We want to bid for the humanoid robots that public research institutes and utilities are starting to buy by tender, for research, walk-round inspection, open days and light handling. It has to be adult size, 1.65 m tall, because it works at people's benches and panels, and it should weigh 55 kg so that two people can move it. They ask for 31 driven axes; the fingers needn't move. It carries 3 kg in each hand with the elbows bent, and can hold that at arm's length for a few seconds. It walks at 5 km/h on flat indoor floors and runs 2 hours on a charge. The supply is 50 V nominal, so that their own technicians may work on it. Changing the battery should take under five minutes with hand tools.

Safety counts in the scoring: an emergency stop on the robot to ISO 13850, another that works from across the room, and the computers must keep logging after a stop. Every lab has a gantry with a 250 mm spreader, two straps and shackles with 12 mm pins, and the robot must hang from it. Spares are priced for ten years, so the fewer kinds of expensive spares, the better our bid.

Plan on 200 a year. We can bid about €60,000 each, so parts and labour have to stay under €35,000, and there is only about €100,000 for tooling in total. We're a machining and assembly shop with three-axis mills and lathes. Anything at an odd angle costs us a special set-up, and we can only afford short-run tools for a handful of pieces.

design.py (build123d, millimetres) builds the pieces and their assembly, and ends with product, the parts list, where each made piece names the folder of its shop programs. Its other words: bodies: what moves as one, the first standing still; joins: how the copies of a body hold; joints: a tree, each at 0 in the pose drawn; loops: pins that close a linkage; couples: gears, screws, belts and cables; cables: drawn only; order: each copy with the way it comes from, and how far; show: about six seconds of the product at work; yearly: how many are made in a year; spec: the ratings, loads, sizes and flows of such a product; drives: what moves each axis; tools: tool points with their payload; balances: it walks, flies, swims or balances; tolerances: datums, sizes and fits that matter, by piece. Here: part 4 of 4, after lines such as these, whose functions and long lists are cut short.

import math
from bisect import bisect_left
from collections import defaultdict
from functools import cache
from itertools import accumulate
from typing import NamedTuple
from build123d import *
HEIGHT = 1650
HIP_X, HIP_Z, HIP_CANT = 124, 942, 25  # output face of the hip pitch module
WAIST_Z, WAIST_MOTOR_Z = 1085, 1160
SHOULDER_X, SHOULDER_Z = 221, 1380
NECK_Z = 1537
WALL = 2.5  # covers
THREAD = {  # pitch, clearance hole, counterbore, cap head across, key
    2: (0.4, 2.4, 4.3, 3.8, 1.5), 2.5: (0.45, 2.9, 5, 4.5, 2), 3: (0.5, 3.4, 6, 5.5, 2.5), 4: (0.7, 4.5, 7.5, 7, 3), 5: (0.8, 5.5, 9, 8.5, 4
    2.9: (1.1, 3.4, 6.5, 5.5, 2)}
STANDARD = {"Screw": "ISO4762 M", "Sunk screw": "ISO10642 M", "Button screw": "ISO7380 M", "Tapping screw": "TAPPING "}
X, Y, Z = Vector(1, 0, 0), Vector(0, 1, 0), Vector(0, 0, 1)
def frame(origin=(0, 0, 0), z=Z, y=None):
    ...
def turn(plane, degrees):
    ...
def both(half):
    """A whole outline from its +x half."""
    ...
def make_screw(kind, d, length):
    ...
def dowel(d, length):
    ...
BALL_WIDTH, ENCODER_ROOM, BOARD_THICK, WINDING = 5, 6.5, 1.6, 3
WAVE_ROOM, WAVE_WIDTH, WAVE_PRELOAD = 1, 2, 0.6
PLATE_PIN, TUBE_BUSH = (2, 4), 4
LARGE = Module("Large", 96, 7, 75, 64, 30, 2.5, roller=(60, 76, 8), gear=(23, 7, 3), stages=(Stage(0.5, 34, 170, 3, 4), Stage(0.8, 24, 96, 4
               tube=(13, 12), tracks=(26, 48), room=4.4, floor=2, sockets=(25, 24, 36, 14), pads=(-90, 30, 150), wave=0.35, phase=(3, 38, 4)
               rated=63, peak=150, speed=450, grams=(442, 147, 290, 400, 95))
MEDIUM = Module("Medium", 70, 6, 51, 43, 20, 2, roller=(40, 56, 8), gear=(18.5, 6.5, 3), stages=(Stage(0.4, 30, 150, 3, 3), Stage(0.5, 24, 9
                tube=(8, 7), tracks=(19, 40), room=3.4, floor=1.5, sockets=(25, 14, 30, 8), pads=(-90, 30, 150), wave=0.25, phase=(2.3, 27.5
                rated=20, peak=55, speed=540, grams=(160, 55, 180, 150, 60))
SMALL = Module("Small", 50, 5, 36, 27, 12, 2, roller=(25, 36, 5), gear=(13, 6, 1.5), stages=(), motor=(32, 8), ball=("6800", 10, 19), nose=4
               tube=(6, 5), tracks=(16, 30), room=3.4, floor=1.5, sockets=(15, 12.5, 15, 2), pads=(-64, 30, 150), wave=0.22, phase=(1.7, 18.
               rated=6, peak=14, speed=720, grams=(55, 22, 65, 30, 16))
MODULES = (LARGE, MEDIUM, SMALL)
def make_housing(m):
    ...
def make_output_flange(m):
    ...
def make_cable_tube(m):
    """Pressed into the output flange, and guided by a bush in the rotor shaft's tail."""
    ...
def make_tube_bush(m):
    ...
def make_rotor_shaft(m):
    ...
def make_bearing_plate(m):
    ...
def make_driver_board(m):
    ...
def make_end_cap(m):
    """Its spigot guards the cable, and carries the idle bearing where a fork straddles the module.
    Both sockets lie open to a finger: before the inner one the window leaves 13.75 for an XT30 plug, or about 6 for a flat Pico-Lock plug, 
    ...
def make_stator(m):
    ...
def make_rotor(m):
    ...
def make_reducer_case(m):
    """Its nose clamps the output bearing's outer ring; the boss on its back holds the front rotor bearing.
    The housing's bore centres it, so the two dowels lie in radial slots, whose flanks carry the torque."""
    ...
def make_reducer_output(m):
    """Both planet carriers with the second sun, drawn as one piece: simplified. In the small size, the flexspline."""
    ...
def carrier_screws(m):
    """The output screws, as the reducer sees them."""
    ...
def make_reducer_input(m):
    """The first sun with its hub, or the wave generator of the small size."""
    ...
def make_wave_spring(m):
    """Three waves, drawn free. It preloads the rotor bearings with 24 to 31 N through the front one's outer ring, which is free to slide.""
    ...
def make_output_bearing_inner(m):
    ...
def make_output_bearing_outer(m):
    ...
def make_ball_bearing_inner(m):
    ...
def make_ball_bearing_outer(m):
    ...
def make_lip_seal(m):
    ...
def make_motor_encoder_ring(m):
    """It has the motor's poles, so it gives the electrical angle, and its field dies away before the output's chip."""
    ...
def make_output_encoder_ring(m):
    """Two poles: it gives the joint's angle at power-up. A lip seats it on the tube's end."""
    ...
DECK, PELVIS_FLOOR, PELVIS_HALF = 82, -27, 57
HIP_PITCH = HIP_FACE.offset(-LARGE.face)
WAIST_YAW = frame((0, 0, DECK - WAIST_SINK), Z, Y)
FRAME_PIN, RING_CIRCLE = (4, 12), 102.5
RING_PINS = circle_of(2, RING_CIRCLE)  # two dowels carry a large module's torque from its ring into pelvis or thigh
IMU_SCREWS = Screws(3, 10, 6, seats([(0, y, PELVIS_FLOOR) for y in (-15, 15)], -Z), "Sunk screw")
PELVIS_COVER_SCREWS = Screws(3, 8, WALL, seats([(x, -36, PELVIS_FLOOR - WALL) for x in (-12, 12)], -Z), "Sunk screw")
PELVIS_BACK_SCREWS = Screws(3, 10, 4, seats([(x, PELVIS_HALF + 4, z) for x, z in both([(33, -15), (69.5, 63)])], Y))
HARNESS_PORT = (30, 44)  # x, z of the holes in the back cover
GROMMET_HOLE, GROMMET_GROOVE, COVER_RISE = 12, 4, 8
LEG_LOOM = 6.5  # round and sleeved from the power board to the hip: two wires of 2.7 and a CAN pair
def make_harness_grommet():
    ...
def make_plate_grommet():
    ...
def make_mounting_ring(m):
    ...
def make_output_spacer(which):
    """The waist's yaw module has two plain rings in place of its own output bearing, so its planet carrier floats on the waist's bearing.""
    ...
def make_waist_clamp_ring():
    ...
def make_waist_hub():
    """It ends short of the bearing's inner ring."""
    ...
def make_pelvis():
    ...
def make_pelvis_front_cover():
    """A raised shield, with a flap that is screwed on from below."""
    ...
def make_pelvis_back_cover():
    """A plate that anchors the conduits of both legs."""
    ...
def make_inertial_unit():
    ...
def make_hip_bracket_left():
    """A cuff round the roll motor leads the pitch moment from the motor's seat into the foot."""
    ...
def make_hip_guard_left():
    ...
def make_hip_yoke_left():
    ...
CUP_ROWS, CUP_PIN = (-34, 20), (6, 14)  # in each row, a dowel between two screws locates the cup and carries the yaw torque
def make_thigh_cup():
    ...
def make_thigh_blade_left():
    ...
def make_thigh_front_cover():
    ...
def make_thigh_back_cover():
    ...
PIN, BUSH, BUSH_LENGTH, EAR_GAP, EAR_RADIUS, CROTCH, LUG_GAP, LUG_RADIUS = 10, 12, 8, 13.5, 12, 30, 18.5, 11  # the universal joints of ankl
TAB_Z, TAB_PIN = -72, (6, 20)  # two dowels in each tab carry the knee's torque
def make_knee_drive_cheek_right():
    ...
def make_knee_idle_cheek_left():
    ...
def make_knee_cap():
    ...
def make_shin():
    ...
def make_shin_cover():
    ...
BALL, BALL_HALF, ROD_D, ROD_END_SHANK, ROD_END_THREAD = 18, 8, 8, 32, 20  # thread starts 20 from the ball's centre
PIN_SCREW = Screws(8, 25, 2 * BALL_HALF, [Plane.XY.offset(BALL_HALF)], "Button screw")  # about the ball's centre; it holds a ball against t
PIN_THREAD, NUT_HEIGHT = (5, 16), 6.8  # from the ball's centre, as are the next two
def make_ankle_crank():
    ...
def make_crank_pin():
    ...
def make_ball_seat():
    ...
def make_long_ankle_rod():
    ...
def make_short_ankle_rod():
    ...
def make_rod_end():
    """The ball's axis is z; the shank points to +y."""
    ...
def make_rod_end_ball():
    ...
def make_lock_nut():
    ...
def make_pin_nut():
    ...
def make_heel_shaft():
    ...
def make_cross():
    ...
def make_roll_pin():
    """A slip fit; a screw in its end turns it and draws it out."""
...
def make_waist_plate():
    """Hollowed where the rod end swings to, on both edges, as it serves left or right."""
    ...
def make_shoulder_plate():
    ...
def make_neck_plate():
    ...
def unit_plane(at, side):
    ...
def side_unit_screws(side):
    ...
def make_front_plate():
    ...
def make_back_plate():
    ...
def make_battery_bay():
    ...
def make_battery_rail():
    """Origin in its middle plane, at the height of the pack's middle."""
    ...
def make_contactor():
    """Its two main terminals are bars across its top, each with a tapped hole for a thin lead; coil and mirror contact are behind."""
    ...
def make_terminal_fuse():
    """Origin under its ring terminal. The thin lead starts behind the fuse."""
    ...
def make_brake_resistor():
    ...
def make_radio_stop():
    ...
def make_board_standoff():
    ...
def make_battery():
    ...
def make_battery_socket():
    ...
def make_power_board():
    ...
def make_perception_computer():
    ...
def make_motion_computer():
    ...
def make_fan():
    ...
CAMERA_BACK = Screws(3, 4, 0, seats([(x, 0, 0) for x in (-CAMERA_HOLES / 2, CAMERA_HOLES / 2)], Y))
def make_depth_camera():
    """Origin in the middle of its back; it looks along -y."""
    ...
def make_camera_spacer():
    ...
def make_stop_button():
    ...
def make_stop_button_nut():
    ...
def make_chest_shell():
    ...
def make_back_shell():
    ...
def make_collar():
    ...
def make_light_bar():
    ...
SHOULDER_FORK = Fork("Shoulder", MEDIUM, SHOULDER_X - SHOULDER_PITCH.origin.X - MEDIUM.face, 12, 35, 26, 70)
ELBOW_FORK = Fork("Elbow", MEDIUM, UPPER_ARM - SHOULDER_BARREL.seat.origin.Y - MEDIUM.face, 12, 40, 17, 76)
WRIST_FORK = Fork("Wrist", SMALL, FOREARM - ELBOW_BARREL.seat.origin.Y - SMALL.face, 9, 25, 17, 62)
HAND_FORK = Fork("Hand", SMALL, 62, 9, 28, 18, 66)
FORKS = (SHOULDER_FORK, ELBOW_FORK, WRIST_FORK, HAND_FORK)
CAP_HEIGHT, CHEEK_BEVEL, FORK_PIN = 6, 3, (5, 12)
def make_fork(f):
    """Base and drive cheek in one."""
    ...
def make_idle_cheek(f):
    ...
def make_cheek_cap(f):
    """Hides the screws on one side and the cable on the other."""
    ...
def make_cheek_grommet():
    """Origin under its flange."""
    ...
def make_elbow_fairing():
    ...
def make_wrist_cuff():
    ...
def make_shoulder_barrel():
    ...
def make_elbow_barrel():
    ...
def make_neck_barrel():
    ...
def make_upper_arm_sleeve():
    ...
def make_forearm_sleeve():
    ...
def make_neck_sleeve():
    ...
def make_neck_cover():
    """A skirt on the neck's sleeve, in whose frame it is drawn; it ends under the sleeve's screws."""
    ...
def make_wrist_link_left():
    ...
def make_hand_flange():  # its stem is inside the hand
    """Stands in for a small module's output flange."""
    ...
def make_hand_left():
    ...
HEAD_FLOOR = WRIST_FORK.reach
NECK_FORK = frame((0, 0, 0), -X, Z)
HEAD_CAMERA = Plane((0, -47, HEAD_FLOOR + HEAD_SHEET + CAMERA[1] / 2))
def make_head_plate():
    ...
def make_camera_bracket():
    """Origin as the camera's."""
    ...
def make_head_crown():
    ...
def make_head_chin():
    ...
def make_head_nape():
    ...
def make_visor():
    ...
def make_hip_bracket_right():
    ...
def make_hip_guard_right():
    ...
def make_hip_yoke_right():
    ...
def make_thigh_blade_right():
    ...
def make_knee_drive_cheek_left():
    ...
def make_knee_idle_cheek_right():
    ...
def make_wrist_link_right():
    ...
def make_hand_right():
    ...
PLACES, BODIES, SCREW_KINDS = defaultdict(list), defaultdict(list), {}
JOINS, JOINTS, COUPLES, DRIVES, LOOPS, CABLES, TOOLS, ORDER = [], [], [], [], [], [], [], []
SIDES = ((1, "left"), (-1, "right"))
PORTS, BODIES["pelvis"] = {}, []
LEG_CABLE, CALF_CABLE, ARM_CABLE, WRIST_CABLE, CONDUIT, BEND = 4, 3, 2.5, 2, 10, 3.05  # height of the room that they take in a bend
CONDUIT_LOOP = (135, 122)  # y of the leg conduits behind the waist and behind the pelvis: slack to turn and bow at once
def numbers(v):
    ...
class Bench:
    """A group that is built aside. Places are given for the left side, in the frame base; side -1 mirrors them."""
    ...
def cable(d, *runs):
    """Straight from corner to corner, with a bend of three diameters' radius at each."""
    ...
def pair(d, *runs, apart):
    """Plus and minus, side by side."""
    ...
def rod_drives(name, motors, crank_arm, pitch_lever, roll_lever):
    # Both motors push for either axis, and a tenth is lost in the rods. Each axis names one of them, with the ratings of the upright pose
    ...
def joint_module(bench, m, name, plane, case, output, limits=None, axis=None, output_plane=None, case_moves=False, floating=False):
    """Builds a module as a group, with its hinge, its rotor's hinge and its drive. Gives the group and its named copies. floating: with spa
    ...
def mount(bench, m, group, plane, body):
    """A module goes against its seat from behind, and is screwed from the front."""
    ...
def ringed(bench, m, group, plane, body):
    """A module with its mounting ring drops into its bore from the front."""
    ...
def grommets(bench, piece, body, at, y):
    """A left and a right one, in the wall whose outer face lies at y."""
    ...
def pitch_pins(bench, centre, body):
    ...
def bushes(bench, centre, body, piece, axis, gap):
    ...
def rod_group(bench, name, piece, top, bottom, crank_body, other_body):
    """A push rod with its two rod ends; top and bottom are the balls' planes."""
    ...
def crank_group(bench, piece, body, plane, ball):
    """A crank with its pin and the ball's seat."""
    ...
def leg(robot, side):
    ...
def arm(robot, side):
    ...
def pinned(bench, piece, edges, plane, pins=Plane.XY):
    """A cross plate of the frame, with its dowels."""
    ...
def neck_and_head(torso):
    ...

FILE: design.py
def waist_and_torso(robot):
    waist = robot.inline(Plane((0, 0, WAIST_Z)))
    group = waist.sub("waist base")
    base = group.put("Waist base", "waist")
    bushes(group, (0, 0, 0), "waist", base, Y, LUG_GAP)
    group.put("Waist bar", "waist", frame((0, *WAIST_BAR), X), X, 100, press=base)
    waist.fit(group, Z, 20)
    waist.screw(WAIST_SCREWS, "waist")
    waist.put("Cross", "waist cross", Plane.XY, Z, 30)
    waist.put("Roll pin", "waist cross", frame(z=Y), Y, 60)
    group = waist.sub("waist yoke")
    bushes(group, (0, 0, 0), "torso", group.put("Waist yoke", "torso"), X, EAR_GAP)
    waist.fit(group, Z, 40)
    pitch_pins(waist, (0, 0, 0), "waist cross")
    waist.hinge("waist roll", "waist", "waist cross", (0, 0, 0), Y, (-25, 25))
    waist.hinge("waist pitch", "waist cross", "torso", (0, 0, 0), X, (-30, 30))
    torso, motors = robot.inline(Plane((0, 0, SHOULDER_Z))), []
    for s, side in SIDES:
        half, arm_name = waist.inline(side=s), side + " waist crank"
        group = half.sub(side + " waist drive")
        pinned(group, "Waist plate", "waist", turn(Plane((0, 0, WAIST_RISE)), 90 - 90 * s), pins=Plane((0, 0, SHOULDER_Z - WAIST_Z)))
        module, made = joint_module(group, MEDIUM, arm_name, WAIST_MOTOR, "torso", arm_name, output_plane=WAIST_CRANK_PLANE)
        mount(group, MEDIUM, module, WAIST_MOTOR, "torso")
        half.fit(group, X, 80)
        half.screw(WAIST_YOKE_SCREWS, "torso")
        lower = frame((WAIST_ROD_X, *WAIST_BAR), X)
        group = rod_group(half, side + " waist rod", "Waist rod", WAIST_PIN, lower, arm_name, "waist")
        group.fit(crank_group(group, "Waist crank", arm_name, WAIST_CRANK_PLANE, WAIST_PIN), X, 30)
        group.put("Pin nut", arm_name, WAIST_PIN.offset(BALL_HALF), -X, 20)
        half.fit(group, X, 50)
        half.screw(MEDIUM.output_screws.moved(WAIST_CRANK_PLANE), arm_name)
        half.screw(PIN_SCREW.moved(lower), "waist")
        motors.append(made["motor"])
    about_motor, about_cross = ((WAIST_PIN.origin - Z * z).cross(WAIST_ROD.normalized()) for z in (WAIST_RISE, 0))
    rod_drives("waist", motors, abs(about_motor.X), abs(about_cross.X), abs(about_cross.Y))

    front = torso.sub("front plate")
    front.put("Front plate", "torso")
    grommets(front, "Plate grommet", "torso", COMPUTER_WAY, -FRAME_FACE)
    front.put("Battery socket", "torso", Plane.XY, Y, 20)
    front.screw(SOCKET_SCREWS, "torso")
    for name, screws in COMPUTER_SCREWS.items():
        front.put(name, "torso", Plane.XY, -Y, 20)
        front.screw(screws, "torso")
    for x, z in both([FAN_AT]):
        front.put("Fan", "torso", frame((x, -FRAME_FACE, z), -Y), -Y, 20)
    front.screw(FAN_SCREWS, "torso")
    for seat in CAMERA_SCREWS.seats:
        front.put("Camera spacer", "torso", seat.offset(-CAMERA_SCREWS.grip), -Y, 20)
    front.put("Depth camera", "torso", Plane((0, -FRAME_FACE - CAMERA_SPACER, CAMERA_Z)), -Y, 20)
    front.screw(CAMERA_SCREWS, "torso")
    for s, _ in SIDES:
        front.put("Contactor", "torso", unit_plane(CONTACTOR_AT, s), Y, 20)
        front.screw(CONTACTOR_SCREWS.moved(unit_plane(CONTACTOR_AT, s)), "torso")
    first = front.inline(unit_plane(CONTACTOR_AT, 1))
    for seat in TERMINAL_SCREWS.seats:
        first.put("Terminal fuse", "torso", seat.offset(-TERMINAL_SCREWS.grip), Z, 10)
    first.screw(TERMINAL_SCREWS, "torso")
    torso.fit(front, -Y, 60)
    torso.screw(EDGE_SCREWS["waist"], "torso")
    for s, side in SIDES:
        half = torso.inline(side=s)
        group = half.sub(side + " shoulder drive")
        pinned(group, "Shoulder plate", "shoulder", turn(Plane.XY, 90 - 90 * s))
        module = joint_module(group, MEDIUM, side + " shoulder pitch", SHOULDER_PITCH, "torso", side + " shoulder", (-160, 160), -X)[0]
        mount(group, MEDIUM, module, SHOULDER_PITCH, "torso")
        half.fit(group, Y, 100)
        half.screw(EDGE_SCREWS["shoulder"]._replace(seats=EDGE_SCREWS["shoulder"].seats[:2]), "torso")
    torso.fit(neck_and_head(torso), Y, 100)
    torso.screw(EDGE_SCREWS["neck"], "torso")
    back = torso.sub("back plate")
    back.put("Back plate", "torso")
    grommets(back, "Harness grommet", "torso", LEG_WAY, FRAME_FACE)
    back.put("Battery bay", "torso", Plane.XY, Y, 100)
    back.screw(BAY_SCREWS, "torso")
    for (s, _), unit in zip(SIDES, ("Brake resistor", "Radio stop")):
        back.put("Battery rail", "torso", unit_plane((RAIL_X, BATTERY_MID), s), Y, 20)
        back.screw(RAIL_SCREWS._replace(seats=[seat for seat in RAIL_SCREWS.seats if s * seat.origin.X > 0]), "torso")
        back.put(unit, "torso", unit_plane(SIDE_UNIT_AT, s), -Y, 20)
        back.screw(side_unit_screws(s).moved(unit_plane(SIDE_UNIT_AT, s)), "torso")
    back.step([back.copy("Board standoff", "torso", seat) for seat in POWER_POSTS.seats], -Y, 20)
    back.put("Power board", "torso", POWER_PLANE, -Y, 80)
    back.screw(POWER_SCREWS, "torso")
    torso.fit(back, Y, 100)
    torso.screw(BACK_SCREWS, "torso")
    return torso


def torso_covers(torso):
    torso.put("Chest shell", "torso", Plane.XY, -Y, 130)
    torso.screw(CHEST_SCREWS, "torso")
    collar = torso.sub("collar")
    collar.put("Light bar", "torso", Plane.XY, -Y, 15, glue=collar.put("Collar", "torso"))
    torso.fit(collar, -Y, 130)
    torso.screw(COLLAR_SCREWS, "torso")
    back = torso.sub("back shell")
    back.put("Back shell", "torso")
    back.put("Stop button", "torso", STOP_BUTTON, Y, 40)
    back.put("Stop button nut", "torso", STOP_BUTTON.offset(-WALL), -Y, 35)
    torso.fit(back, Y, 110)
    torso.screw(BACK_SHELL_SCREWS, "torso")
    torso.put("Battery", "torso", Plane.XY, Y, 150)
    torso.screw(BATTERY_SCREWS, "torso")


def torso_cables(robot):
    torso, waist, hips = (robot.inline(Plane((0, 0, z))) for z in (SHOULDER_Z, WAIST_Z, HIP_Z))
    run = lambda *corners: torso.run("torso", *corners)
    plug = lambda name, height=25: torso.run("torso", (*POWER_SOCKETS[name], BOARD_THICK * (height > 0)), (*POWER_SOCKETS[name], height), plane=POWER_PLANE)
    front, tail = -FRAME_FACE - 12, LARGE.sockets[0] + LARGE.plug + 2
    wide, deep, high = CONTACTOR
    stud, top, socket, (near, far) = CONTACTOR_AT[0] - wide / 2 + 5, CONTACTOR_AT[1] + high / 2, -37.5, TERMINALS
    minus, plus = (torso.run("torso", (POWER_SOCKETS["battery"][0] + x, POWER_SOCKETS["battery"][1], BOARD_THICK), plane=POWER_PLANE) for x in (-3.6, 3.6))
    cable(5, run((-3.6, socket, -22), (-3.6, socket, -4)), minus)
    cable(5, run((3.6, socket, -22), (3.6, socket, -2), (stud, near, -2), (stud, near, top)))
    cable(5, run((stud, far, top), (stud, far, -14), (-stud, far, -14), (-stud, far, top)))
    cable(5, run((-stud, near, top), (-stud, near, 2), (3.6, -26, 2), (3.6, 8, -4)), plus)
    for y, apart in zip(TERMINALS, (-1, 1)):
        x, middle = CONTACTOR_AT[0] + TERMINAL_FUSE[0], (near + far) / 2 + apart
        cable(1.5, run((x, y, top + TERMINAL_FUSE[2]), (x, y, -39), (94, middle, -39), (72 - apart, middle, -39), (72 - apart, middle + 8, 14)), [(body, at + 2 * apart * X) for body, at in plug("battery sense", 40 - apart)[::-1]])
    for (s, side), contactor, unit in zip(SIDES, ("first contactor", "second contactor"), ("brake resistor", "radio stop")):
        half, pelvis = torso.inline(side=s), hips.inline(side=s)
        cable(2.5, plug(contactor, 20), half.run("torso", (52, 13, -15), (73, 13, -17), (74, 12, top - 8), (80, deep - FRAME_HALF, top - 8)))
        x, y, z = SIDE_UNIT_AT[0] - SIDE_UNIT[0] / 2 + 4, FRAME_HALF - SIDE_UNIT[1] / 2, SIDE_UNIT_AT[1] + SIDE_UNIT[2] / 2
        cable(4 if s > 0 else 3, plug(unit, 16), half.run("torso", (70, 18, -12), (82, y, -30), (x, y, -36), (x, y, z)))
        outside = [*half.run("torso", (LEG_WAY[0], FRAME_FACE + 2, LEG_WAY[1]), (LEG_WAY[0], 84, LEG_WAY[1]), (84, 72, -135), (38, 66, -190), (34, 66, -250)),
                   *pelvis.run("pelvis", (32, CONDUIT_LOOP[0], 110), (HARNESS_PORT[0], CONDUIT_LOOP[1], HARNESS_PORT[1]), (HARNESS_PORT[0], PELVIS_HALF + GROMMET_GROOVE + 2, HARNESS_PORT[1]))]
        cable(CONDUIT, outside)
        cable(LEG_LOOM, plug(side + " leg", 30), half.run("torso", (LEG_WAY[0], 4, LEG_WAY[1])), outside[:1])
        cable(LEG_LOOM, outside[-1:], pelvis.run("pelvis", (HARNESS_PORT[0], tail, HARNESS_PORT[1])), pelvis.run("pelvis", (0, tail, LARGE.lead), plane=HIP_PITCH))
        cable(ARM_CABLE, plug(side + " arm", 32), PORTS[side + " shoulder pitch"].rim())
        pair(1.2, plug(side + " fan", 70), half.run("torso", (112, -38, 20), (112, -52, 20), (112, -52, FAN_AT[1] + FAN / 2)), apart=s * X + Z)
    cable(2, plug("thermostat", 24), run((72, 10, -2), (82, 28, -27), (x + 9, 28, -36), (x + 9, 28, z)))
    left, right, turn_table = (PORTS[name] for name in ("left waist crank", "right waist crank", "waist yaw"))
    cable(ARM_CABLE, plug("waist", 48), run((-70, -10, -20), (-70, -10, -110), (-78, -16, -130), (-78, -16, -160), (-10, -8, -162), (-10, 0, -176)), right.rim())
    cable(ARM_CABLE, right.spigot(ARM_CABLE), left.spigot(ARM_CABLE)[::-1])
    cable(ARM_CABLE, left.rim(), run((10, 0, -178), (10, 28, -182), (14, 42, -220), (28, 34, -262)), waist.run("waist", (34, 14, -26), (14, 0, -32), (0, 0, -32)), turn_table.tube(ARM_CABLE)[::-1])
    cable(2, turn_table.rim(), hips.run("pelvis", (0, MEDIUM.socket - 1, 2), (0, 10, 2), (0, 10, PELVIS_FLOOR + 20)))

    for channel in (1.3, -1.3):
        pair(1.2, [(body, at + channel * X) for body, at in plug("stop button", -20) + run(STOP_BUTTON.offset(-42).origin, STOP_BUTTON.offset(-30).origin)], apart=Z)
    pair(1.2, plug("light bar", 40), run((20, -40, 32), (20, -70, LIGHT_Z), (20, -90, LIGHT_Z)), apart=X)
    (broad, _, _, upper), (narrow, _, _, lower), (way_x, way_z) = *COMPUTERS.values(), COMPUTER_WAY
    cable(3, plug("perception computer", 45), run((way_x, -26, way_z), (way_x, front, way_z), (66, front, upper), (broad / 2, front, upper)))
    for name, x, z in (("motion computer", -way_x - 2.5, lower - 8), ("CAN", 2.5 - way_x, lower + 8)):
        cable(3, plug(name, 45), run((x, -26, way_z), (x, front, way_z), (x - 3, front, z), (-narrow / 2, front, z)))
    cable(3, run((broad / 2, front, upper - 25), (66, front, upper - 25), (66, front, lower), (narrow / 2, front, lower)))
    cable(3, run((broad / 2, -72, upper + 25), (66, -72, upper + 25), (66, -84, CAMERA_Z), (CAMERA[0] / 2, -84, CAMERA_Z)))

    neck, nod = PORTS["neck yaw"], PORTS["neck pitch"]
    cable(WRIST_CABLE, plug("neck", 40), run((20, -6, 38), (0, 1, 38)), neck.tube(WRIST_CABLE, 1)[::-1])
    cable(WRIST_CABLE, neck.rim(2), nod.bench.run("neck", (2, 39, SMALL.lead + 4.6), (2, 31, SMALL.lead)), nod.rim(2))
    head, z, over = torso.inline(Plane((0, 0, NECK_Z - SHOULDER_Z))), WRIST_FORK.idle[0] - 2, SMALL.back + SMALL.floor + 0.7
    cable(1.3, run((-30, front, upper + 40), (-30, front, 22), (0, -12, 22), (0, -1.2, 40)), neck.bench.run("neck", (-1.2, 0, SMALL.back - 12)), nod.bench.run("neck", (-2, 33, over), (0, 0, over)),
          head.run("head", (0, 0, z), (0, WRIST_FORK.port, z), (0, WRIST_FORK.port, 0), (0, HEAD_FLOOR + 15, 0), plane=NECK_FORK), head.run("head", HEAD_CAMERA.origin + Z * 9))


def clear_the_way():
    """The hands hang beside the thighs, and the legs stand side by side: they swing forward before these joints use their whole range."""
    joints, arms_up = {joint["name"]: joint for joint in JOINTS}, {side + " shoulder pitch": 90 for _, side in SIDES}
    joints["waist roll"]["after"] = arms_up
    for (_, side), (_, other) in zip(SIDES, reversed(SIDES)):
        joints[side + " hip roll"]["after"] = {**arms_up, other + " hip pitch": 45}
        for name in ("arm yaw", "wrist roll"):
            joints[f"{side} {name}"]["after"] = {side + " shoulder pitch": 45}


def lay_out():
    robot = Bench("robot")
    robot.steps = ORDER
    hips = robot.inline(Plane((0, 0, HIP_Z)))
    hips.put("Pelvis", "pelvis")
    hips.put("Inertial unit", "pelvis", Plane.XY, -Y, 90)
    hips.screw(IMU_SCREWS, "pelvis")
    ringed(hips, MEDIUM, joint_module(hips, MEDIUM, "waist yaw", WAIST_YAW, "pelvis", "waist", (-90, 90), output_plane=frame(WAIST_YAW.origin, Z, X), floating=True)[0], WAIST_YAW, "pelvis")
    for s, side in SIDES:
        half = hips.inline(side=s)
        ringed(half, LARGE, joint_module(half, LARGE, side + " hip pitch", HIP_PITCH, "pelvis", side + " hip", (-90, 90), -HIP_PITCH.z_dir, turn(HIP_PITCH, 30))[0], HIP_PITCH, "pelvis")
        leg(robot.inline(side=s), side)
    for cover, way, screws in (("Pelvis front cover", -Y, PELVIS_COVER_SCREWS), ("Pelvis back cover", Y, PELVIS_BACK_SCREWS)):
        hips.put(cover, "pelvis", Plane.XY, way, 50)
        hips.screw(screws, "pelvis")
    grommets(hips, "Harness grommet", "pelvis", HARNESS_PORT, PELVIS_HALF + GROMMET_GROOVE)
    torso = waist_and_torso(robot)
    for s, side in SIDES:
        arm(robot.inline(side=s), side)
    torso_covers(torso)
    torso_cables(robot)
    clear_the_way()


def copies(name, piece):
    return [place * piece for place in PLACES[name]]


lay_out()

if __name__ == "__main__":
    assembly = Compound(children=[
        *copies("Pelvis", make_pelvis()),  # Pelvis
        *copies("Inertial unit", make_inertial_unit()),  # Inertial unit
        *copies("Sunk screw M3x10", make_screw(*SCREW_KINDS["Sunk screw M3x10"])),  # Sunk screw M3x10
        *copies("Medium housing", make_housing(MEDIUM)),  # Medium housing
        *copies("Medium output bearing outer", make_output_bearing_outer(MEDIUM)),  # Medium output bearing outer
        *copies("Medium output bearing inner", make_output_bearing_inner(MEDIUM)),  # Medium output bearing inner
        *copies("Medium lip seal", make_lip_seal(MEDIUM)),  # Medium lip seal
        *copies("Medium output flange", make_output_flange(MEDIUM)),  # Medium output flange
        *copies("Medium reducer case", make_reducer_case(MEDIUM)),  # Medium reducer case
        *copies("Medium reducer output", make_reducer_output(MEDIUM)),  # Medium reducer output
        *copies("Medium reducer input", make_reducer_input(MEDIUM)),  # Medium reducer input
        *copies("Medium reducer pin", dowel(*MEDIUM.pin)),  # Medium reducer pin
        *copies("Medium output pin", dowel(*MEDIUM.key)),  # Medium output pin
        *copies("Medium wave spring", make_wave_spring(MEDIUM)),  # Medium wave spring
        *copies("Medium tube bush", make_tube_bush(MEDIUM)),  # Medium tube bush
        *copies("Medium ball bearing outer", make_ball_bearing_outer(MEDIUM)),  # Medium ball bearing outer
        *copies("Medium ball bearing inner", make_ball_bearing_inner(MEDIUM)),  # Medium ball bearing inner
        *copies("Medium stator", make_stator(MEDIUM)),  # Medium stator
        *copies("Medium rotor shaft", make_rotor_shaft(MEDIUM)),  # Medium rotor shaft
        *copies("Medium rotor", make_rotor(MEDIUM)),  # Medium rotor
        *copies("Medium bearing plate", make_bearing_plate(MEDIUM)),  # Medium bearing plate
        *copies("Medium cable tube", make_cable_tube(MEDIUM)),  # Medium cable tube
        *copies("Medium motor encoder ring", make_motor_encoder_ring(MEDIUM)),  # Medium motor encoder ring
        *copies("Medium output encoder ring", make_output_encoder_ring(MEDIUM)),  # Medium output encoder ring
        *copies("Medium driver board", make_driver_board(MEDIUM)),  # Medium driver board
        *copies("Medium end cap", make_end_cap(MEDIUM)),  # Medium end cap
        *copies("Screw M2.5x8", make_screw(*SCREW_KINDS["Screw M2.5x8"])),  # Screw M2.5x8
        *copies("Plate pin", dowel(*PLATE_PIN)),  # Plate pin
        *copies("Medium mounting ring", make_mounting_ring(MEDIUM)),  # Medium mounting ring
        *copies("Medium outer spacer", make_output_spacer("outer")),  # Medium outer spacer
        *copies("Medium inner spacer", make_output_spacer("inner")),  # Medium inner spacer
        *copies("Waist hub", make_waist_hub()),  # Waist hub
        *copies("Frame pin", dowel(*FRAME_PIN)),  # Frame pin
        *copies("Waist clamp ring", make_waist_clamp_ring()),  # Waist clamp ring
        *copies("Sunk screw M4x16", make_screw(*SCREW_KINDS["Sunk screw M4x16"])),  # Sunk screw M4x16
        *copies("Screw M3x8", make_screw(*SCREW_KINDS["Screw M3x8"])),  # Screw M3x8
        *copies("Large housing", make_housing(LARGE)),  # Large housing
        *copies("Large output bearing outer", make_output_bearing_outer(LARGE)),  # Large output bearing outer
        *copies("Large output bearing inner", make_output_bearing_inner(LARGE)),  # Large output bearing inner
        *copies("Large lip seal", make_lip_seal(LARGE)),  # Large lip seal
        *copies("Large output flange", make_output_flange(LARGE)),  # Large output flange
        *copies("Large reducer case", make_reducer_case(LARGE)),  # Large reducer case
        *copies("Large reducer output", make_reducer_output(LARGE)),  # Large reducer output
        *copies("Large reducer input", make_reducer_input(LARGE)),  # Large reducer input
        *copies("Large reducer pin", dowel(*LARGE.pin)),  # Large reducer pin
        *copies("Large output pin", dowel(*LARGE.key)),  # Large output pin
        *copies("Large wave spring", make_wave_spring(LARGE)),  # Large wave spring
        *copies("Large tube bush", make_tube_bush(LARGE)),  # Large tube bush
        *copies("Large ball bearing outer", make_ball_bearing_outer(LARGE)),  # Large ball bearing outer
        *copies("Large ball bearing inner", make_ball_bearing_inner(LARGE)),  # Large ball bearing inner
        *copies("Large stator", make_stator(LARGE)),  # Large stator
        *copies("Large rotor shaft", make_rotor_shaft(LARGE)),  # Large rotor shaft
        *copies("Large rotor", make_rotor(LARGE)),  # Large rotor
        *copies("Large bearing plate", make_bearing_plate(LARGE)),  # Large bearing plate
        *copies("Large cable tube", make_cable_tube(LARGE)),  # Large cable tube
        *copies("Large motor encoder ring", make_motor_encoder_ring(LARGE)),  # Large motor encoder ring
        *copies("Large output encoder ring", make_output_encoder_ring(LARGE)),  # Large output encoder ring
        *copies("Large driver board", make_driver_board(LARGE)),  # Large driver board
        *copies("Large end cap", make_end_cap(LARGE)),  # Large end cap
        *copies("Screw M2.5x10", make_screw(*SCREW_KINDS["Screw M2.5x10"])),  # Screw M2.5x10
        *copies("Large mounting ring", make_mounting_ring(LARGE)),  # Large mounting ring
        *copies("Screw M4x10", make_screw(*SCREW_KINDS["Screw M4x10"])),  # Screw M4x10
        *copies("Screw M3x10", make_screw(*SCREW_KINDS["Screw M3x10"])),  # Screw M3x10
        *copies("Hip bracket left", make_hip_bracket_left()),  # Hip bracket left
        *copies("Screw M5x25", make_screw(*SCREW_KINDS["Screw M5x25"])),  # Screw M5x25
        *copies("Hip guard left", make_hip_guard_left()),  # Hip guard left
        *copies("Sunk screw M3x8", make_screw(*SCREW_KINDS["Sunk screw M3x8"])),  # Sunk screw M3x8
        *copies("Thigh blade left", make_thigh_blade_left()),  # Thigh blade left
        *copies("Cup pin", dowel(*CUP_PIN)),  # Cup pin
        *copies("Thigh cup", make_thigh_cup()),  # Thigh cup
        *copies("Screw M5x16", make_screw(*SCREW_KINDS["Screw M5x16"])),  # Screw M5x16
        *copies("Thigh back cover", make_thigh_back_cover()),  # Thigh back cover
        *copies("Thigh front cover", make_thigh_front_cover()),  # Thigh front cover
        *copies("Tapping screw ST2.9x13", make_screw(*SCREW_KINDS["Tapping screw ST2.9x13"])),  # Tapping screw ST2.9x13
        *copies("Knee drive cheek left", make_knee_drive_cheek_left()),  # Knee drive cheek left
        *copies("Shin", make_shin()),  # Shin
        *copies("Bush", make_bush()),  # Bush
        *copies("Tab pin", dowel(*TAB_PIN)),  # Tab pin
        *copies("Ankle crank", make_ankle_crank()),  # Ankle crank
        *copies("Crank pin", make_crank_pin()),  # Crank pin
        *copies("Ball seat", make_ball_seat()),  # Ball seat
        *copies("Pin nut", make_pin_nut()),  # Pin nut
        *copies("Screw M4x22", make_screw(*SCREW_KINDS["Screw M4x22"])),  # Screw M4x22
        *copies("Shin cover", make_shin_cover()),  # Shin cover
        *copies("Screw M3x25", make_screw(*SCREW_KINDS["Screw M3x25"])),  # Screw M3x25
        *copies("Ankle block", make_ankle_block()),  # Ankle block
        *copies("Heel shaft", make_heel_shaft()),  # Heel shaft
        *copies("Cross", make_cross()),  # Cross
        *copies("Roll pin", make_roll_pin()),  # Roll pin
        *copies("Foot plate", make_foot_plate()),  # Foot plate
        *copies("Sunk screw M5x16", make_screw(*SCREW_KINDS["Sunk screw M5x16"])),  # Sunk screw M5x16
        *copies("Sole", make_sole()),  # Sole
        *copies("Shoe", make_shoe()),  # Shoe
        *copies("Pitch pin", make_pitch_pin()),  # Pitch pin
        *copies("Button screw M4x20", make_screw(*SCREW_KINDS["Button screw M4x20"])),  # Button screw M4x20
        *copies("Long ankle rod", make_long_ankle_rod()),  # Long ankle rod
        *copies("Lock nut", make_lock_nut()),  # Lock nut
        *copies("Rod end", make_rod_end()),  # Rod end
        *copies("Rod end ball", make_rod_end_ball()),  # Rod end ball
        *copies("Button screw M8x25", make_screw(*SCREW_KINDS["Button screw M8x25"])),  # Button screw M8x25
        *copies("Short ankle rod", make_short_ankle_rod()),  # Short ankle rod
        *copies("Knee idle cheek left", make_knee_idle_cheek_left()),  # Knee idle cheek left
        *copies("Knee cap", make_knee_cap()),  # Knee cap
        *copies("Sunk screw M3x16", make_screw(*SCREW_KINDS["Sunk screw M3x16"])),  # Sunk screw M3x16
        *copies("Hip yoke left", make_hip_yoke_left()),  # Hip yoke left
        *copies("Hip yoke right", make_hip_yoke_right()),  # Hip yoke right
        *copies("Hip bracket right", make_hip_bracket_right()),  # Hip bracket right
        *copies("Hip guard right", make_hip_guard_right()),  # Hip guard right
        *copies("Thigh blade right", make_thigh_blade_right()),  # Thigh blade right
        *copies("Knee drive cheek right", make_knee_drive_cheek_right()),  # Knee drive cheek right
        *copies("Knee idle cheek right", make_knee_idle_cheek_right()),  # Knee idle cheek right
        *copies("Pelvis front cover", make_pelvis_front_cover()),  # Pelvis front cover
        *copies("Pelvis back cover", make_pelvis_back_cover()),  # Pelvis back cover
        *copies("Harness grommet", make_harness_grommet()),  # Harness grommet
        *copies("Waist base", make_waist_base()),  # Waist base
        *copies("Waist bar", make_waist_bar()),  # Waist bar
        *copies("Screw M4x35", make_screw(*SCREW_KINDS["Screw M4x35"])),  # Screw M4x35
        *copies("Waist yoke", make_waist_yoke()),  # Waist yoke
        *copies("Waist plate", make_waist_plate()),  # Waist plate
        *copies("Waist rod", make_waist_rod()),  # Waist rod
        *copies("Waist crank", make_waist_crank()),  # Waist crank
        *copies("Front plate", make_front_plate()),  # Front plate
        *copies("Plate grommet", make_plate_grommet()),  # Plate grommet
        *copies("Battery socket", make_battery_socket()),  # Battery socket
        *copies("Perception computer", make_perception_computer()),  # Perception computer
        *copies("Motion computer", make_motion_computer()),  # Motion computer
        *copies("Fan", make_fan()),  # Fan
        *copies("Screw M3x14", make_screw(*SCREW_KINDS["Screw M3x14"])),  # Screw M3x14
        *copies("Camera spacer", make_camera_spacer()),  # Camera spacer
        *copies("Depth camera", make_depth_camera()),  # Depth camera
        *copies("Screw M3x40", make_screw(*SCREW_KINDS["Screw M3x40"])),  # Screw M3x40
        *copies("Shoulder plate", make_shoulder_plate()),  # Shoulder plate
        *copies("Neck barrel", make_neck_barrel()),  # Neck barrel
        *copies("Small housing", make_housing(SMALL)),  # Small housing
        *copies("Small output bearing outer", make_output_bearing_outer(SMALL)),  # Small output bearing outer
        *copies("Small output bearing inner", make_output_bearing_inner(SMALL)),  # Small output bearing inner
        *copies("Small lip seal", make_lip_seal(SMALL)),  # Small lip seal
        *copies("Small output flange", make_output_flange(SMALL)),  # Small output flange
        *copies("Small reducer case", make_reducer_case(SMALL)),  # Small reducer case
        *copies("Small reducer output", make_reducer_output(SMALL)),  # Small reducer output
        *copies("Small reducer input", make_reducer_input(SMALL)),  # Small reducer input
        *copies("Small reducer pin", dowel(*SMALL.pin)),  # Small reducer pin
        *copies("Small output pin", dowel(*SMALL.key)),  # Small output pin
        *copies("Small wave spring", make_wave_spring(SMALL)),  # Small wave spring
        *copies("Small tube bush", make_tube_bush(SMALL)),  # Small tube bush
        *copies("Small ball bearing outer", make_ball_bearing_outer(SMALL)),  # Small ball bearing outer
        *copies("Small ball bearing inner", make_ball_bearing_inner(SMALL)),  # Small ball bearing inner
        *copies("Small stator", make_stator(SMALL)),  # Small stator
        *copies("Small rotor shaft", make_rotor_shaft(SMALL)),  # Small rotor shaft
        *copies("Small rotor", make_rotor(SMALL)),  # Small rotor
        *copies("Small bearing plate", make_bearing_plate(SMALL)),  # Small bearing plate
        *copies("Small cable tube", make_cable_tube(SMALL)),  # Small cable tube
        *copies("Small motor encoder ring", make_motor_encoder_ring(SMALL)),  # Small motor encoder ring
        *copies("Small output encoder ring", make_output_encoder_ring(SMALL)),  # Small output encoder ring
        *copies("Small driver board", make_driver_board(SMALL)),  # Small driver board
        *copies("Small end cap", make_end_cap(SMALL)),  # Small end cap
        *copies("Screw M2.5x6", make_screw(*SCREW_KINDS["Screw M2.5x6"])),  # Screw M2.5x6
        *copies("Screw M2x10", make_screw(*SCREW_KINDS["Screw M2x10"])),  # Screw M2x10
        *copies("Neck sleeve", make_neck_sleeve()),  # Neck sleeve
        *copies("Neck cover", make_neck_cover()),  # Neck cover
        *copies("Neck plate", make_neck_plate()),  # Neck plate
        *copies("Screw M3x20", make_screw(*SCREW_KINDS["Screw M3x20"])),  # Screw M3x20
        *copies("Head plate", make_head_plate()),  # Head plate
        *copies("Neck fork", make_fork(WRIST_FORK)),  # Neck fork
        *copies("Camera bracket", make_camera_bracket()),  # Camera bracket
        *copies("Screw M3x12", make_screw(*SCREW_KINDS["Screw M3x12"])),  # Screw M3x12
        *copies("Head crown", make_head_crown()),  # Head crown
        *copies("Neck idle cheek", make_idle_cheek(WRIST_FORK)),  # Neck idle cheek
        *copies("Cheek grommet", make_cheek_grommet()),  # Cheek grommet
        *copies("Neck cheek cap", make_cheek_cap(WRIST_FORK)),  # Neck cheek cap
        *copies("Sunk screw M3x12", make_screw(*SCREW_KINDS["Sunk screw M3x12"])),  # Sunk screw M3x12
        *copies("Head chin", make_head_chin()),  # Head chin
        *copies("Head nape", make_head_nape()),  # Head nape
        *copies("Visor", make_visor()),  # Visor
        *copies("Screw M4x12", make_screw(*SCREW_KINDS["Screw M4x12"])),  # Screw M4x12
        *copies("Back plate", make_back_plate()),  # Back plate
        *copies("Battery bay", make_battery_bay()),  # Battery bay
        *copies("Battery rail", make_battery_rail()),  # Battery rail
        *copies("Contactor", make_contactor()),  # Contactor
        *copies("Terminal fuse", make_terminal_fuse()),  # Terminal fuse
        *copies("Brake resistor", make_brake_resistor()),  # Brake resistor
        *copies("Radio stop", make_radio_stop()),  # Radio stop
        *copies("Board standoff", make_board_standoff()),  # Board standoff
        *copies("Power board", make_power_board()),  # Power board
        *copies("Screw M3x6", make_screw(*SCREW_KINDS["Screw M3x6"])),  # Screw M3x6
        *copies("Shoulder fork", make_fork(SHOULDER_FORK)),  # Shoulder fork
        *copies("Shoulder barrel", make_shoulder_barrel()),  # Shoulder barrel
        *copies("Upper arm sleeve", make_upper_arm_sleeve()),  # Upper arm sleeve

        *copies("Fork pin", dowel(*FORK_PIN)),  # Fork pin
        *copies("Shoulder idle cheek", make_idle_cheek(SHOULDER_FORK)),  # Shoulder idle cheek
        *copies("Shoulder cheek cap", make_cheek_cap(SHOULDER_FORK)),  # Shoulder cheek cap
        *copies("Elbow fork", make_fork(ELBOW_FORK)),  # Elbow fork
        *copies("Elbow barrel", make_elbow_barrel()),  # Elbow barrel
        *copies("Forearm sleeve", make_forearm_sleeve()),  # Forearm sleeve
        *copies("Elbow fairing", make_elbow_fairing()),  # Elbow fairing
        *copies("Elbow idle cheek", make_idle_cheek(ELBOW_FORK)),  # Elbow idle cheek
        *copies("Elbow cheek cap", make_cheek_cap(ELBOW_FORK)),  # Elbow cheek cap
        *copies("Wrist fork", make_fork(WRIST_FORK)),  # Wrist fork
        *copies("Wrist link left", make_wrist_link_left()),  # Wrist link left
        *copies("Wrist idle cheek", make_idle_cheek(WRIST_FORK)),  # Wrist idle cheek
        *copies("Wrist cheek cap", make_cheek_cap(WRIST_FORK)),  # Wrist cheek cap
        *copies("Hand fork", make_fork(HAND_FORK)),  # Hand fork
        *copies("Hand flange", make_hand_flange()),  # Hand flange
        *copies("Hand left", make_hand_left()),  # Hand left
        *copies("Wrist cuff", make_wrist_cuff()),  # Wrist cuff
        *copies("Hand idle cheek", make_idle_cheek(HAND_FORK)),  # Hand idle cheek
        *copies("Hand cheek cap", make_cheek_cap(HAND_FORK)),  # Hand cheek cap
        *copies("Wrist link right", make_wrist_link_right()),  # Wrist link right
        *copies("Hand right", make_hand_right()),  # Hand right
        *copies("Chest shell", make_chest_shell()),  # Chest shell
        *copies("Screw M4x8", make_screw(*SCREW_KINDS["Screw M4x8"])),  # Screw M4x8
        *copies("Collar", make_collar()),  # Collar
        *copies("Light bar", make_light_bar()),  # Light bar
        *copies("Back shell", make_back_shell()),  # Back shell
        *copies("Stop button", make_stop_button()),  # Stop button
        *copies("Stop button nut", make_stop_button_nut()),  # Stop button nut
        *copies("Battery", make_battery()),  # Battery
    ])

SILVER, BLACK, ANODISED, BLACK_ANODISED = "#c4c6c9 paint", "black paint", "anodised aluminium", "black anodised"
ALUMINIUM, NYLON = "aluminium 6061-T6", "PA12"
MADE = [  # material, finish, pieces
    (ALUMINIUM, ANODISED, ["Pelvis", "Hip yoke left", "Hip yoke right", "Thigh cup", "Thigh blade left", "Thigh blade right", "Knee drive cheek left", "Knee drive cheek right", "Knee idle cheek left", "Knee idle cheek right",
                           "Shin", "Ankle crank", "Ankle block", "Camera bracket", "Large mounting ring", "Medium mounting ring", "Waist base", "Waist yoke", "Waist crank", "Neck plate", "Head plate", "Camera spacer",
                           "Waist hub", "Waist clamp ring", "Medium inner spacer", "Medium outer spacer", "Pelvis back cover", "Upper arm sleeve", "Forearm sleeve", "Wrist link left", "Wrist link right", *(f"{f.name} {part}" for f in FORKS for part in ("fork", "idle cheek")),
                           *(f"{m.name} {part}" for m in MODULES for part in ("housing", "bearing plate", "end cap"))]),
    (ALUMINIUM, BLACK_ANODISED, ["Hip bracket left", "Hip bracket right", "Waist plate", "Shoulder plate", "Front plate", "Back plate", "Shoulder barrel", "Elbow barrel", "Neck barrel", "Neck sleeve",
                                 "Neck fork", "Neck idle cheek", "Hand flange", "Battery rail"]),
    ("aluminium 7075-T6", ANODISED, ["Foot plate", *(f"{m.name} output flange" for m in MODULES)]),
    ("alloy steel 42CrMo4", "steel", ["Cross", "Roll pin", "Pitch pin", "Crank pin", "Ball seat", "Heel shaft", "Waist bar", *(f"{m.name} rotor shaft" for m in MODULES)]),
    ("stainless steel 304", "steel", [f"{m.name} cable tube" for m in MODULES]),
    ("steel C45", "blackened steel", ["Long ankle rod", "Short ankle rod", "Waist rod"]),
    ("PC-ABS", SILVER, ["Thigh front cover", "Thigh back cover", "Shin cover"]),
    ("PC-ABS V0", SILVER, ["Chest shell", "Back shell"]),
    ("PC-ABS V0", "black plastic", ["Battery bay"]),
    ("TPU", "black rubber", ["Shoe"]),
    (NYLON, SILVER, ["Pelvis front cover", "Knee cap", "Head crown", "Head chin", "Elbow fairing", "Wrist cuff", *(f"{f.name} cheek cap" for f in FORKS)]),
    (NYLON, BLACK, ["Hip guard left", "Hip guard right", "Collar", "Head nape", "Neck cover", "Neck cheek cap", "Hand left", "Hand right"]),
    ("resin", "#101216 plastic", ["Visor"]),
    ("rubber", "black rubber", ["Sole"]),
    ("FR4", "green plastic", ["Power board", *(f"{m.name} driver board" for m in MODULES)])]
MALE_THREADS = {"Crank pin": {"threads": [{"male": True, "d": PIN_SCREW.d, "pitch": THREAD[PIN_SCREW.d][0], "from": [0, 0, PIN_THREAD[0]], "to": [0, 0, PIN_THREAD[1]]}]}}
SAME_SHAPE = {"Neck sleeve": "Forearm sleeve", **{"Neck " + part: "Wrist " + part for part in ("fork", "idle cheek", "cheek cap")}}


def female(screws):
    """The tapped holes of a bought unit."""
    return [{"male": False, "d": screws.d, "pitch": THREAD[screws.d][0], "from": numbers(s.offset(-screws.grip).origin), "to": numbers(s.offset(-screws.length - 1).origin)} for s in screws.seats]


def module_units(m):
    stator, rotor, case, carrier, roller = m.grams
    losses = 0.9 if m.stages else 0.7
    motor = f"frameless brushless motor {m.stator_d} mm, stack {m.motor[1]}, 48 V, {m.rated / m.ratio / losses:.2f} Nm rated, {m.peak / m.ratio / losses:.2f} Nm peak, with thermistor"
    teeth = " and ".join(f"{s.sun}/{s.ring} teeth of module {s.module}" for s in m.stages) or "size 14"
    gear = f"{'two-stage planetary' if m.stages else 'strain wave'} reducer set {m.gear_d} mm, {m.ratio}:1, {teeth}"
    bearing = "crossed-roller bearing {}x{}x{}".format(*m.roller)
    steel = {"material": "steel", "finish": "steel"}
    units = {
        "stator": {"bought": motor, "material": "copper", "finish": "copper", "grams": stator},
        "rotor": {"bought": motor, **steel, "grams": rotor},
        "reducer case": {"bought": gear, **steel, "grams": case, "threads": female(m.clamp_screws)},
        "reducer output": {"bought": gear, **steel, "grams": carrier, "threads": female(carrier_screws(m))},
        "reducer input": {"bought": gear, **steel},
        "reducer pin": {"bought": "ISO2338 {}x{}".format(*m.pin)},
        "output pin": {"bought": "ISO2338 {}x{}".format(*m.key)},
        "wave spring": {"bought": f"wave spring washer for a {m.ball[2]} mm bearing, {m.wave} thick, {WAVE_ROOM + WAVE_PRELOAD} high", "material": "spring steel", "finish": "blackened steel", "flexible": True},
        "tube bush": {"bought": f"plastic plain bearing bush {m.tube[0]}x{m.tube[0] + 1}x{TUBE_BUSH}", "material": "acetal (POM)", "finish": "yellow plastic"},
        "output bearing outer": {"bought": bearing, **steel, "grams": roller / 2},
        "output bearing inner": {"bought": bearing, **steel, "grams": roller / 2},
        "ball bearing outer": {"bought": "BEARING " + m.ball[0]},
        "ball bearing inner": {"bought": "BEARING " + m.ball[0]},
        "lip seal": {"bought": f"rotary shaft seal {m.flange}x{m.pilot - 4}x3 NBR", "material": "rubber NBR", "finish": "black rubber", "grams": round(m.flange / 20)},
        "motor encoder ring": {"bought": f"multipole magnetic encoder ring {m.tracks[1]} mm, on hub", "material": "steel", "finish": "blackened steel", "grams": round(m.tracks[1] / 5)},
        "output encoder ring": {"bought": f"two-pole magnetic encoder ring {m.tracks[0]} mm", "material": "steel", "finish": "blackened steel"}}
    return {f"{m.name} {part}": unit for part, unit in units.items()}


def standoff_unit(screws, height):
    thread = {"d": screws.d, "pitch": THREAD[screws.d][0]}
    return {"bought": f"hexagon standoff M{screws.d}x{height}, male and female", "material": "steel", "finish": "zinc steel",
            "threads": [{"male": True, **thread, "from": [0, 0, 0], "to": [0, 0, -screws.length]}, {"male": False, **thread, "from": [0, 0, height], "to": [0, 0, height - 7]}]}


RUBBER = {"material": "rubber NBR", "finish": "black rubber", "grams": 1}
ROD_END = {"bought": "rod end M8 female, wide-angle ball, 8 mm bore", "material": "steel", "finish": "steel"}
BOUGHT = {
    **{name: unit for m in MODULES for name, unit in module_units(m).items()},
    "Rod end": {**ROD_END, "grams": 28, "threads": [{"male": False, "d": ROD_D, "pitch": 1.25, "from": [0, ROD_END_SHANK, 0], "to": [0, ROD_END_THREAD - 3, 0]}]},
    "Rod end ball": {**ROD_END, "grams": 14},
    "Lock nut": {"bought": "ISO4035 M8"},
    "Pin nut": {"bought": "ISO4032 M8"},
    **{name: {"bought": "ISO2338 {}x{}".format(*size)} for name, size in (("Tab pin", TAB_PIN), ("Cup pin", CUP_PIN), ("Fork pin", FORK_PIN), ("Frame pin", FRAME_PIN), ("Plate pin", PLATE_PIN))},
    "Cheek grommet": {"bought": "flanged sleeve grommet, 9 mm bore, for a 12 mm hole", **RUBBER},
    "Plate grommet": {"bought": "cable grommet, 9 mm bore, for a 12 mm hole in 4 mm plate", **RUBBER},
    "Harness grommet": {"bought": "split strain-relief grommet for a 6.5 mm loom in 10 mm conduit, for a 12 mm hole in 4 mm plate", **RUBBER},
    "Bush": {"bought": "wrapped flanged plain bearing bush 10x12x9, PTFE lined", "material": "phosphor bronze", "finish": "bronze", "grams": 3},
    "Contactor": {"bought": "sealed DC contactor 100 V 80 A, with mirror contact, coil 12 V 3 W", "material": "PA6-GF30 V0", "finish": "black plastic", "grams": 130, "threads": female(CONTACTOR_SCREWS) + female(TERMINAL_SCREWS)},
    "Terminal fuse": {"bought": "fuse holder on an M4 ring terminal, with fuse 5 A 125 V DC", "material": "PA6-GF30 V0", "finish": "black plastic", "grams": 4},
    "Brake resistor": {"bought": "aluminium-housed brake resistor 2.2 ohm 50 W, pulse-proof to 1 kJ, with 90 C thermostat", "material": "aluminium", "finish": ANODISED, "grams": 55, "threads": female(side_unit_screws(1))},
    "Radio stop": {"bought": "radio emergency stop receiver, two safety contacts and a start contact, 12 V 1 W", "material": "PC-ABS", "finish": "yellow plastic", "grams": 30, "threads": female(side_unit_screws(-1))},
    "Board standoff": standoff_unit(POWER_POSTS, POWER_POST),
    "Battery": {"bought": "lithium battery pack 14S, 50 V 9.5 Ah, 60 A, with on/off key, protection board, fuse and thermistor", "material": "PC-ABS V0", "finish": "dark grey plastic", "grams": 3200},
    "Battery socket": {"bought": "blind-mate battery socket, 80 V 60 A", "material": "PA6-GF30 V0", "finish": "black plastic", "grams": 18, "threads": female(SOCKET_SCREWS)},
    "Perception computer": {"bought": "embedded computer 100 TOPS, 12 V 25 W", "material": "aluminium", "finish": BLACK_ANODISED, "grams": 420, "threads": female(COMPUTER_SCREWS["Perception computer"])},
    "Motion computer": {"bought": "real-time computer with six CAN FD ports, 12 V 12 W", "material": "aluminium", "finish": BLACK_ANODISED, "grams": 170, "threads": female(COMPUTER_SCREWS["Motion computer"])},
    "Fan": {"bought": "fan 40x40x10, 12 V 1 W", "material": "PBT-GF30", "finish": "black plastic", "grams": 14},
    "Depth camera": {"bought": "stereo depth camera 90x25x25, USB 5 V 3 W", "material": "aluminium", "finish": "dark grey paint", "grams": 75, "threads": female(CAMERA_BACK)},
    "Light bar": {"bought": "LED light bar 48 mm, 12 V 0.5 W", "material": "PC", "finish": "white plastic", "grams": 2},
    "Stop button": {"bought": "emergency stop button 16 mm, latching, two normally closed contacts, 24 V 3 A", "material": "PA6", "finish": "red plastic", "grams": 20, "threads": [{"male": True, "d": 16, "pitch": 1, "from": [0, 0, 0], "to": [0, 0, -14]}]},
    "Stop button nut": {"bought": "panel nut M16x1", "material": "brass", "finish": "nickel", "grams": 4, "threads": [{"male": False, "d": 16, "pitch": 1, "from": [0, 0, 0], "to": [0, 0, -4]}]},
    "Inertial unit": {"bought": "inertial measurement unit, CAN, 9 to 75 V, 1 W", "material": "aluminium", "finish": BLACK_ANODISED, "grams": 30, "threads": female(IMU_SCREWS)},
}


def stride(lead, other):
    """One leg swings through, with the opposite arm."""
    swing = {"hip pitch": 45, "hip roll": 6, "hip yaw": 15, "knee": 75, "ankle pitch": -33, "ankle roll": 8}
    return {**{f"{lead} {joint}": angle for joint, angle in swing.items()}, f"{lead} shoulder pitch": -25, f"{other} shoulder pitch": 30, f"{lead} elbow": 15, f"{other} elbow": 50}


def both_arms(angles):
    return {f"{side} {joint}": angle for _, side in SIDES for joint, angle in angles.items()}


STANDING = {drive["joint"]: 0 for drive in DRIVES}
HOLDING = both_arms({"shoulder pitch": 40, "shoulder roll": 5, "arm yaw": 10, "elbow": 65, "forearm twist": 15, "wrist pitch": 15, "wrist roll": 10})

product = {
    "name": "Full-size bipedal humanoid robot, 31 axes",
    "yearly": 200,
    "pieces": {
        **{name: {"folder": SAME_SHAPE.get(name, name).lower().replace(" ", "_"), "material": material, "finish": finish, **MALE_THREADS.get(name, {})} for material, finish, names in MADE for name in names},
        **BOUGHT,
        # Cap screws are of class 12.9, the others 10.9, the crank pins' nuts 10. All threads in metal are coated with threadlocker, which also seals those through the output flanges.
        **{name: {"bought": f"{STANDARD[kind]}{d:g}x{length:g}"} for name, (kind, d, length) in SCREW_KINDS.items()}},
    "bodies": BODIES,
    # The bearing plates and the suns are pressed with retaining compound.
    "joins": JOINS,
    "tolerances": {  # the dowels that stand furthest apart are reamed in one set-up, to a close position
        piece: {"features": [{"at": [*numbers(place), z], "position": 0.02} for place in places]}
        for piece, places, z in (("Large housing", LARGE.pin_places, LARGE.shoulder / 2), ("Large mounting ring", LARGE.pin_places + RING_PINS, LARGE.seat / 2))},
    # "after" is no interlock but the controller's rule, and the cranks and rod ends, which have no range here, turn only as far as ankle and waist let them
    # The waist's two tilts share their range, as in other rod-driven waists: the controller keeps pitch / 30 + roll / 25 within 1, where a crank's lever is never under 25 mm.
    "joints": JOINTS,
    "couples": COUPLES, "loops": LOOPS, "drives": DRIVES, "tools": TOOLS, "order": ORDER,
    # Battery rail, 50 V (42 to 58), 60 A, leads of 6 mm2: pack with its on/off key, battery socket, first and second contactor in series, power board.
    #   Two leads of 0.5 mm2, each behind a 5 A fuse on its terminal of the first contactor, feed the 12 V converter and the precharge.
    # Stop circuit, two channels, each through stop button and radio stop: one feeds the first contactor, the other is the second one's return. A latch relay drops with either,
    #   and the radio's start contact pulls it in only through both mirror contacts, so a welded contactor bars the next start. The second closes once 10 ohm have charged the drive rail to 87 %.
    # Drive rail, 50 V, 60 A. Over 61 V the power board's chopper puts the brake resistor across it, 1.7 kW; over 64 V the drivers short their windings. Under 35 V they stay off.
    #   The drivers' 3.3 V converters are rated 65 V, fuses and all else that hangs on it 75 V or more. The resistor has a 10 A fuse; its thermostat, or a chopper that stays on for 0.55 s, drops the latch and both contactors.
    #   Each leg, fuse 30 A, 3 mm2 a pole and a CAN pair, on twin XT30 plugs: hip pitch, hip roll, hip yaw, knee. Behind the waist it runs in a conduit.
    #     Then, behind a 15 A fuse in the lead, 1.5 mm2 a pole on three contacts each: the lower ankle module, and from its inner socket the upper.
    #   Each arm, fuse 15 A, 1.5 mm2: shoulder pitch, shoulder roll, arm yaw, elbow; then, behind a 5 A fuse in the lead, 0.5 mm2: forearm twist, wrist pitch, wrist roll.
    #   Waist, fuse 15 A, 1.5 mm2: right and left crank, waist yaw; then, behind a 5 A fuse in the lead, the inertial unit. Neck, fuse 5 A, 0.5 mm2: neck yaw, neck pitch.
    #   In each module the driver board carries both encoder chips and feeds the motor by three leads: 30 A peak in the large size, 14 A in the medium, 5 A in the small.
    #   It reads a thermistor in the winding and one at the bridge, and cuts the torque back as they warm: 3 kg at arm's length, leaning forward with a load, or standing on one leg, is short-time duty.
    #   There are no brakes: with the drives cut the robot sinks, so it is started and stopped sitting, or on a gantry by the back plate's two eyes.
    # 12 V rail, 5 A, the power board's converter, which the stop leaves on: both computers, both fans, light bar, radio stop, contactor coils.
    # 5 V, USB from the perception computer: chest camera, and the head camera by micro-coax through both neck modules.
    # Data: six CAN FD lines, each ended by 120 ohm on the power board and by the solder jumper of its last driver, and the stop circuit's state, to the motion computer; Ethernet between the computers.
    # An XT30 passes the large cable tube and spigot. The other leads are threaded with their bare crimp contacts, which then click into their housings at the cap's window.
    "cables": CABLES,
    "balances": True,
    "show": [
        {"move": {**STANDING, **stride("left", "right"), "waist yaw": 10}, "seconds": 0.9},
        {"move": STANDING, "seconds": 0.7},
        {"move": {**stride("right", "left"), "waist yaw": -10}, "seconds": 0.9},
        {"move": STANDING, "seconds": 0.7},
        {"move": {**HOLDING, "waist pitch": 15, "neck pitch": 15}, "seconds": 1},
        {"move": {"waist pitch": 0, "waist yaw": 45, "waist roll": 6, "neck pitch": 0, "neck yaw": 35, **both_arms({"shoulder pitch": 70, "elbow": 30})}, "seconds": 1.2},
        {"move": STANDING, "seconds": 1}],
    "spec": {"grams": 55000, "size": [None, None, HEIGHT], "volts": 50, "run_hours": 2},
}
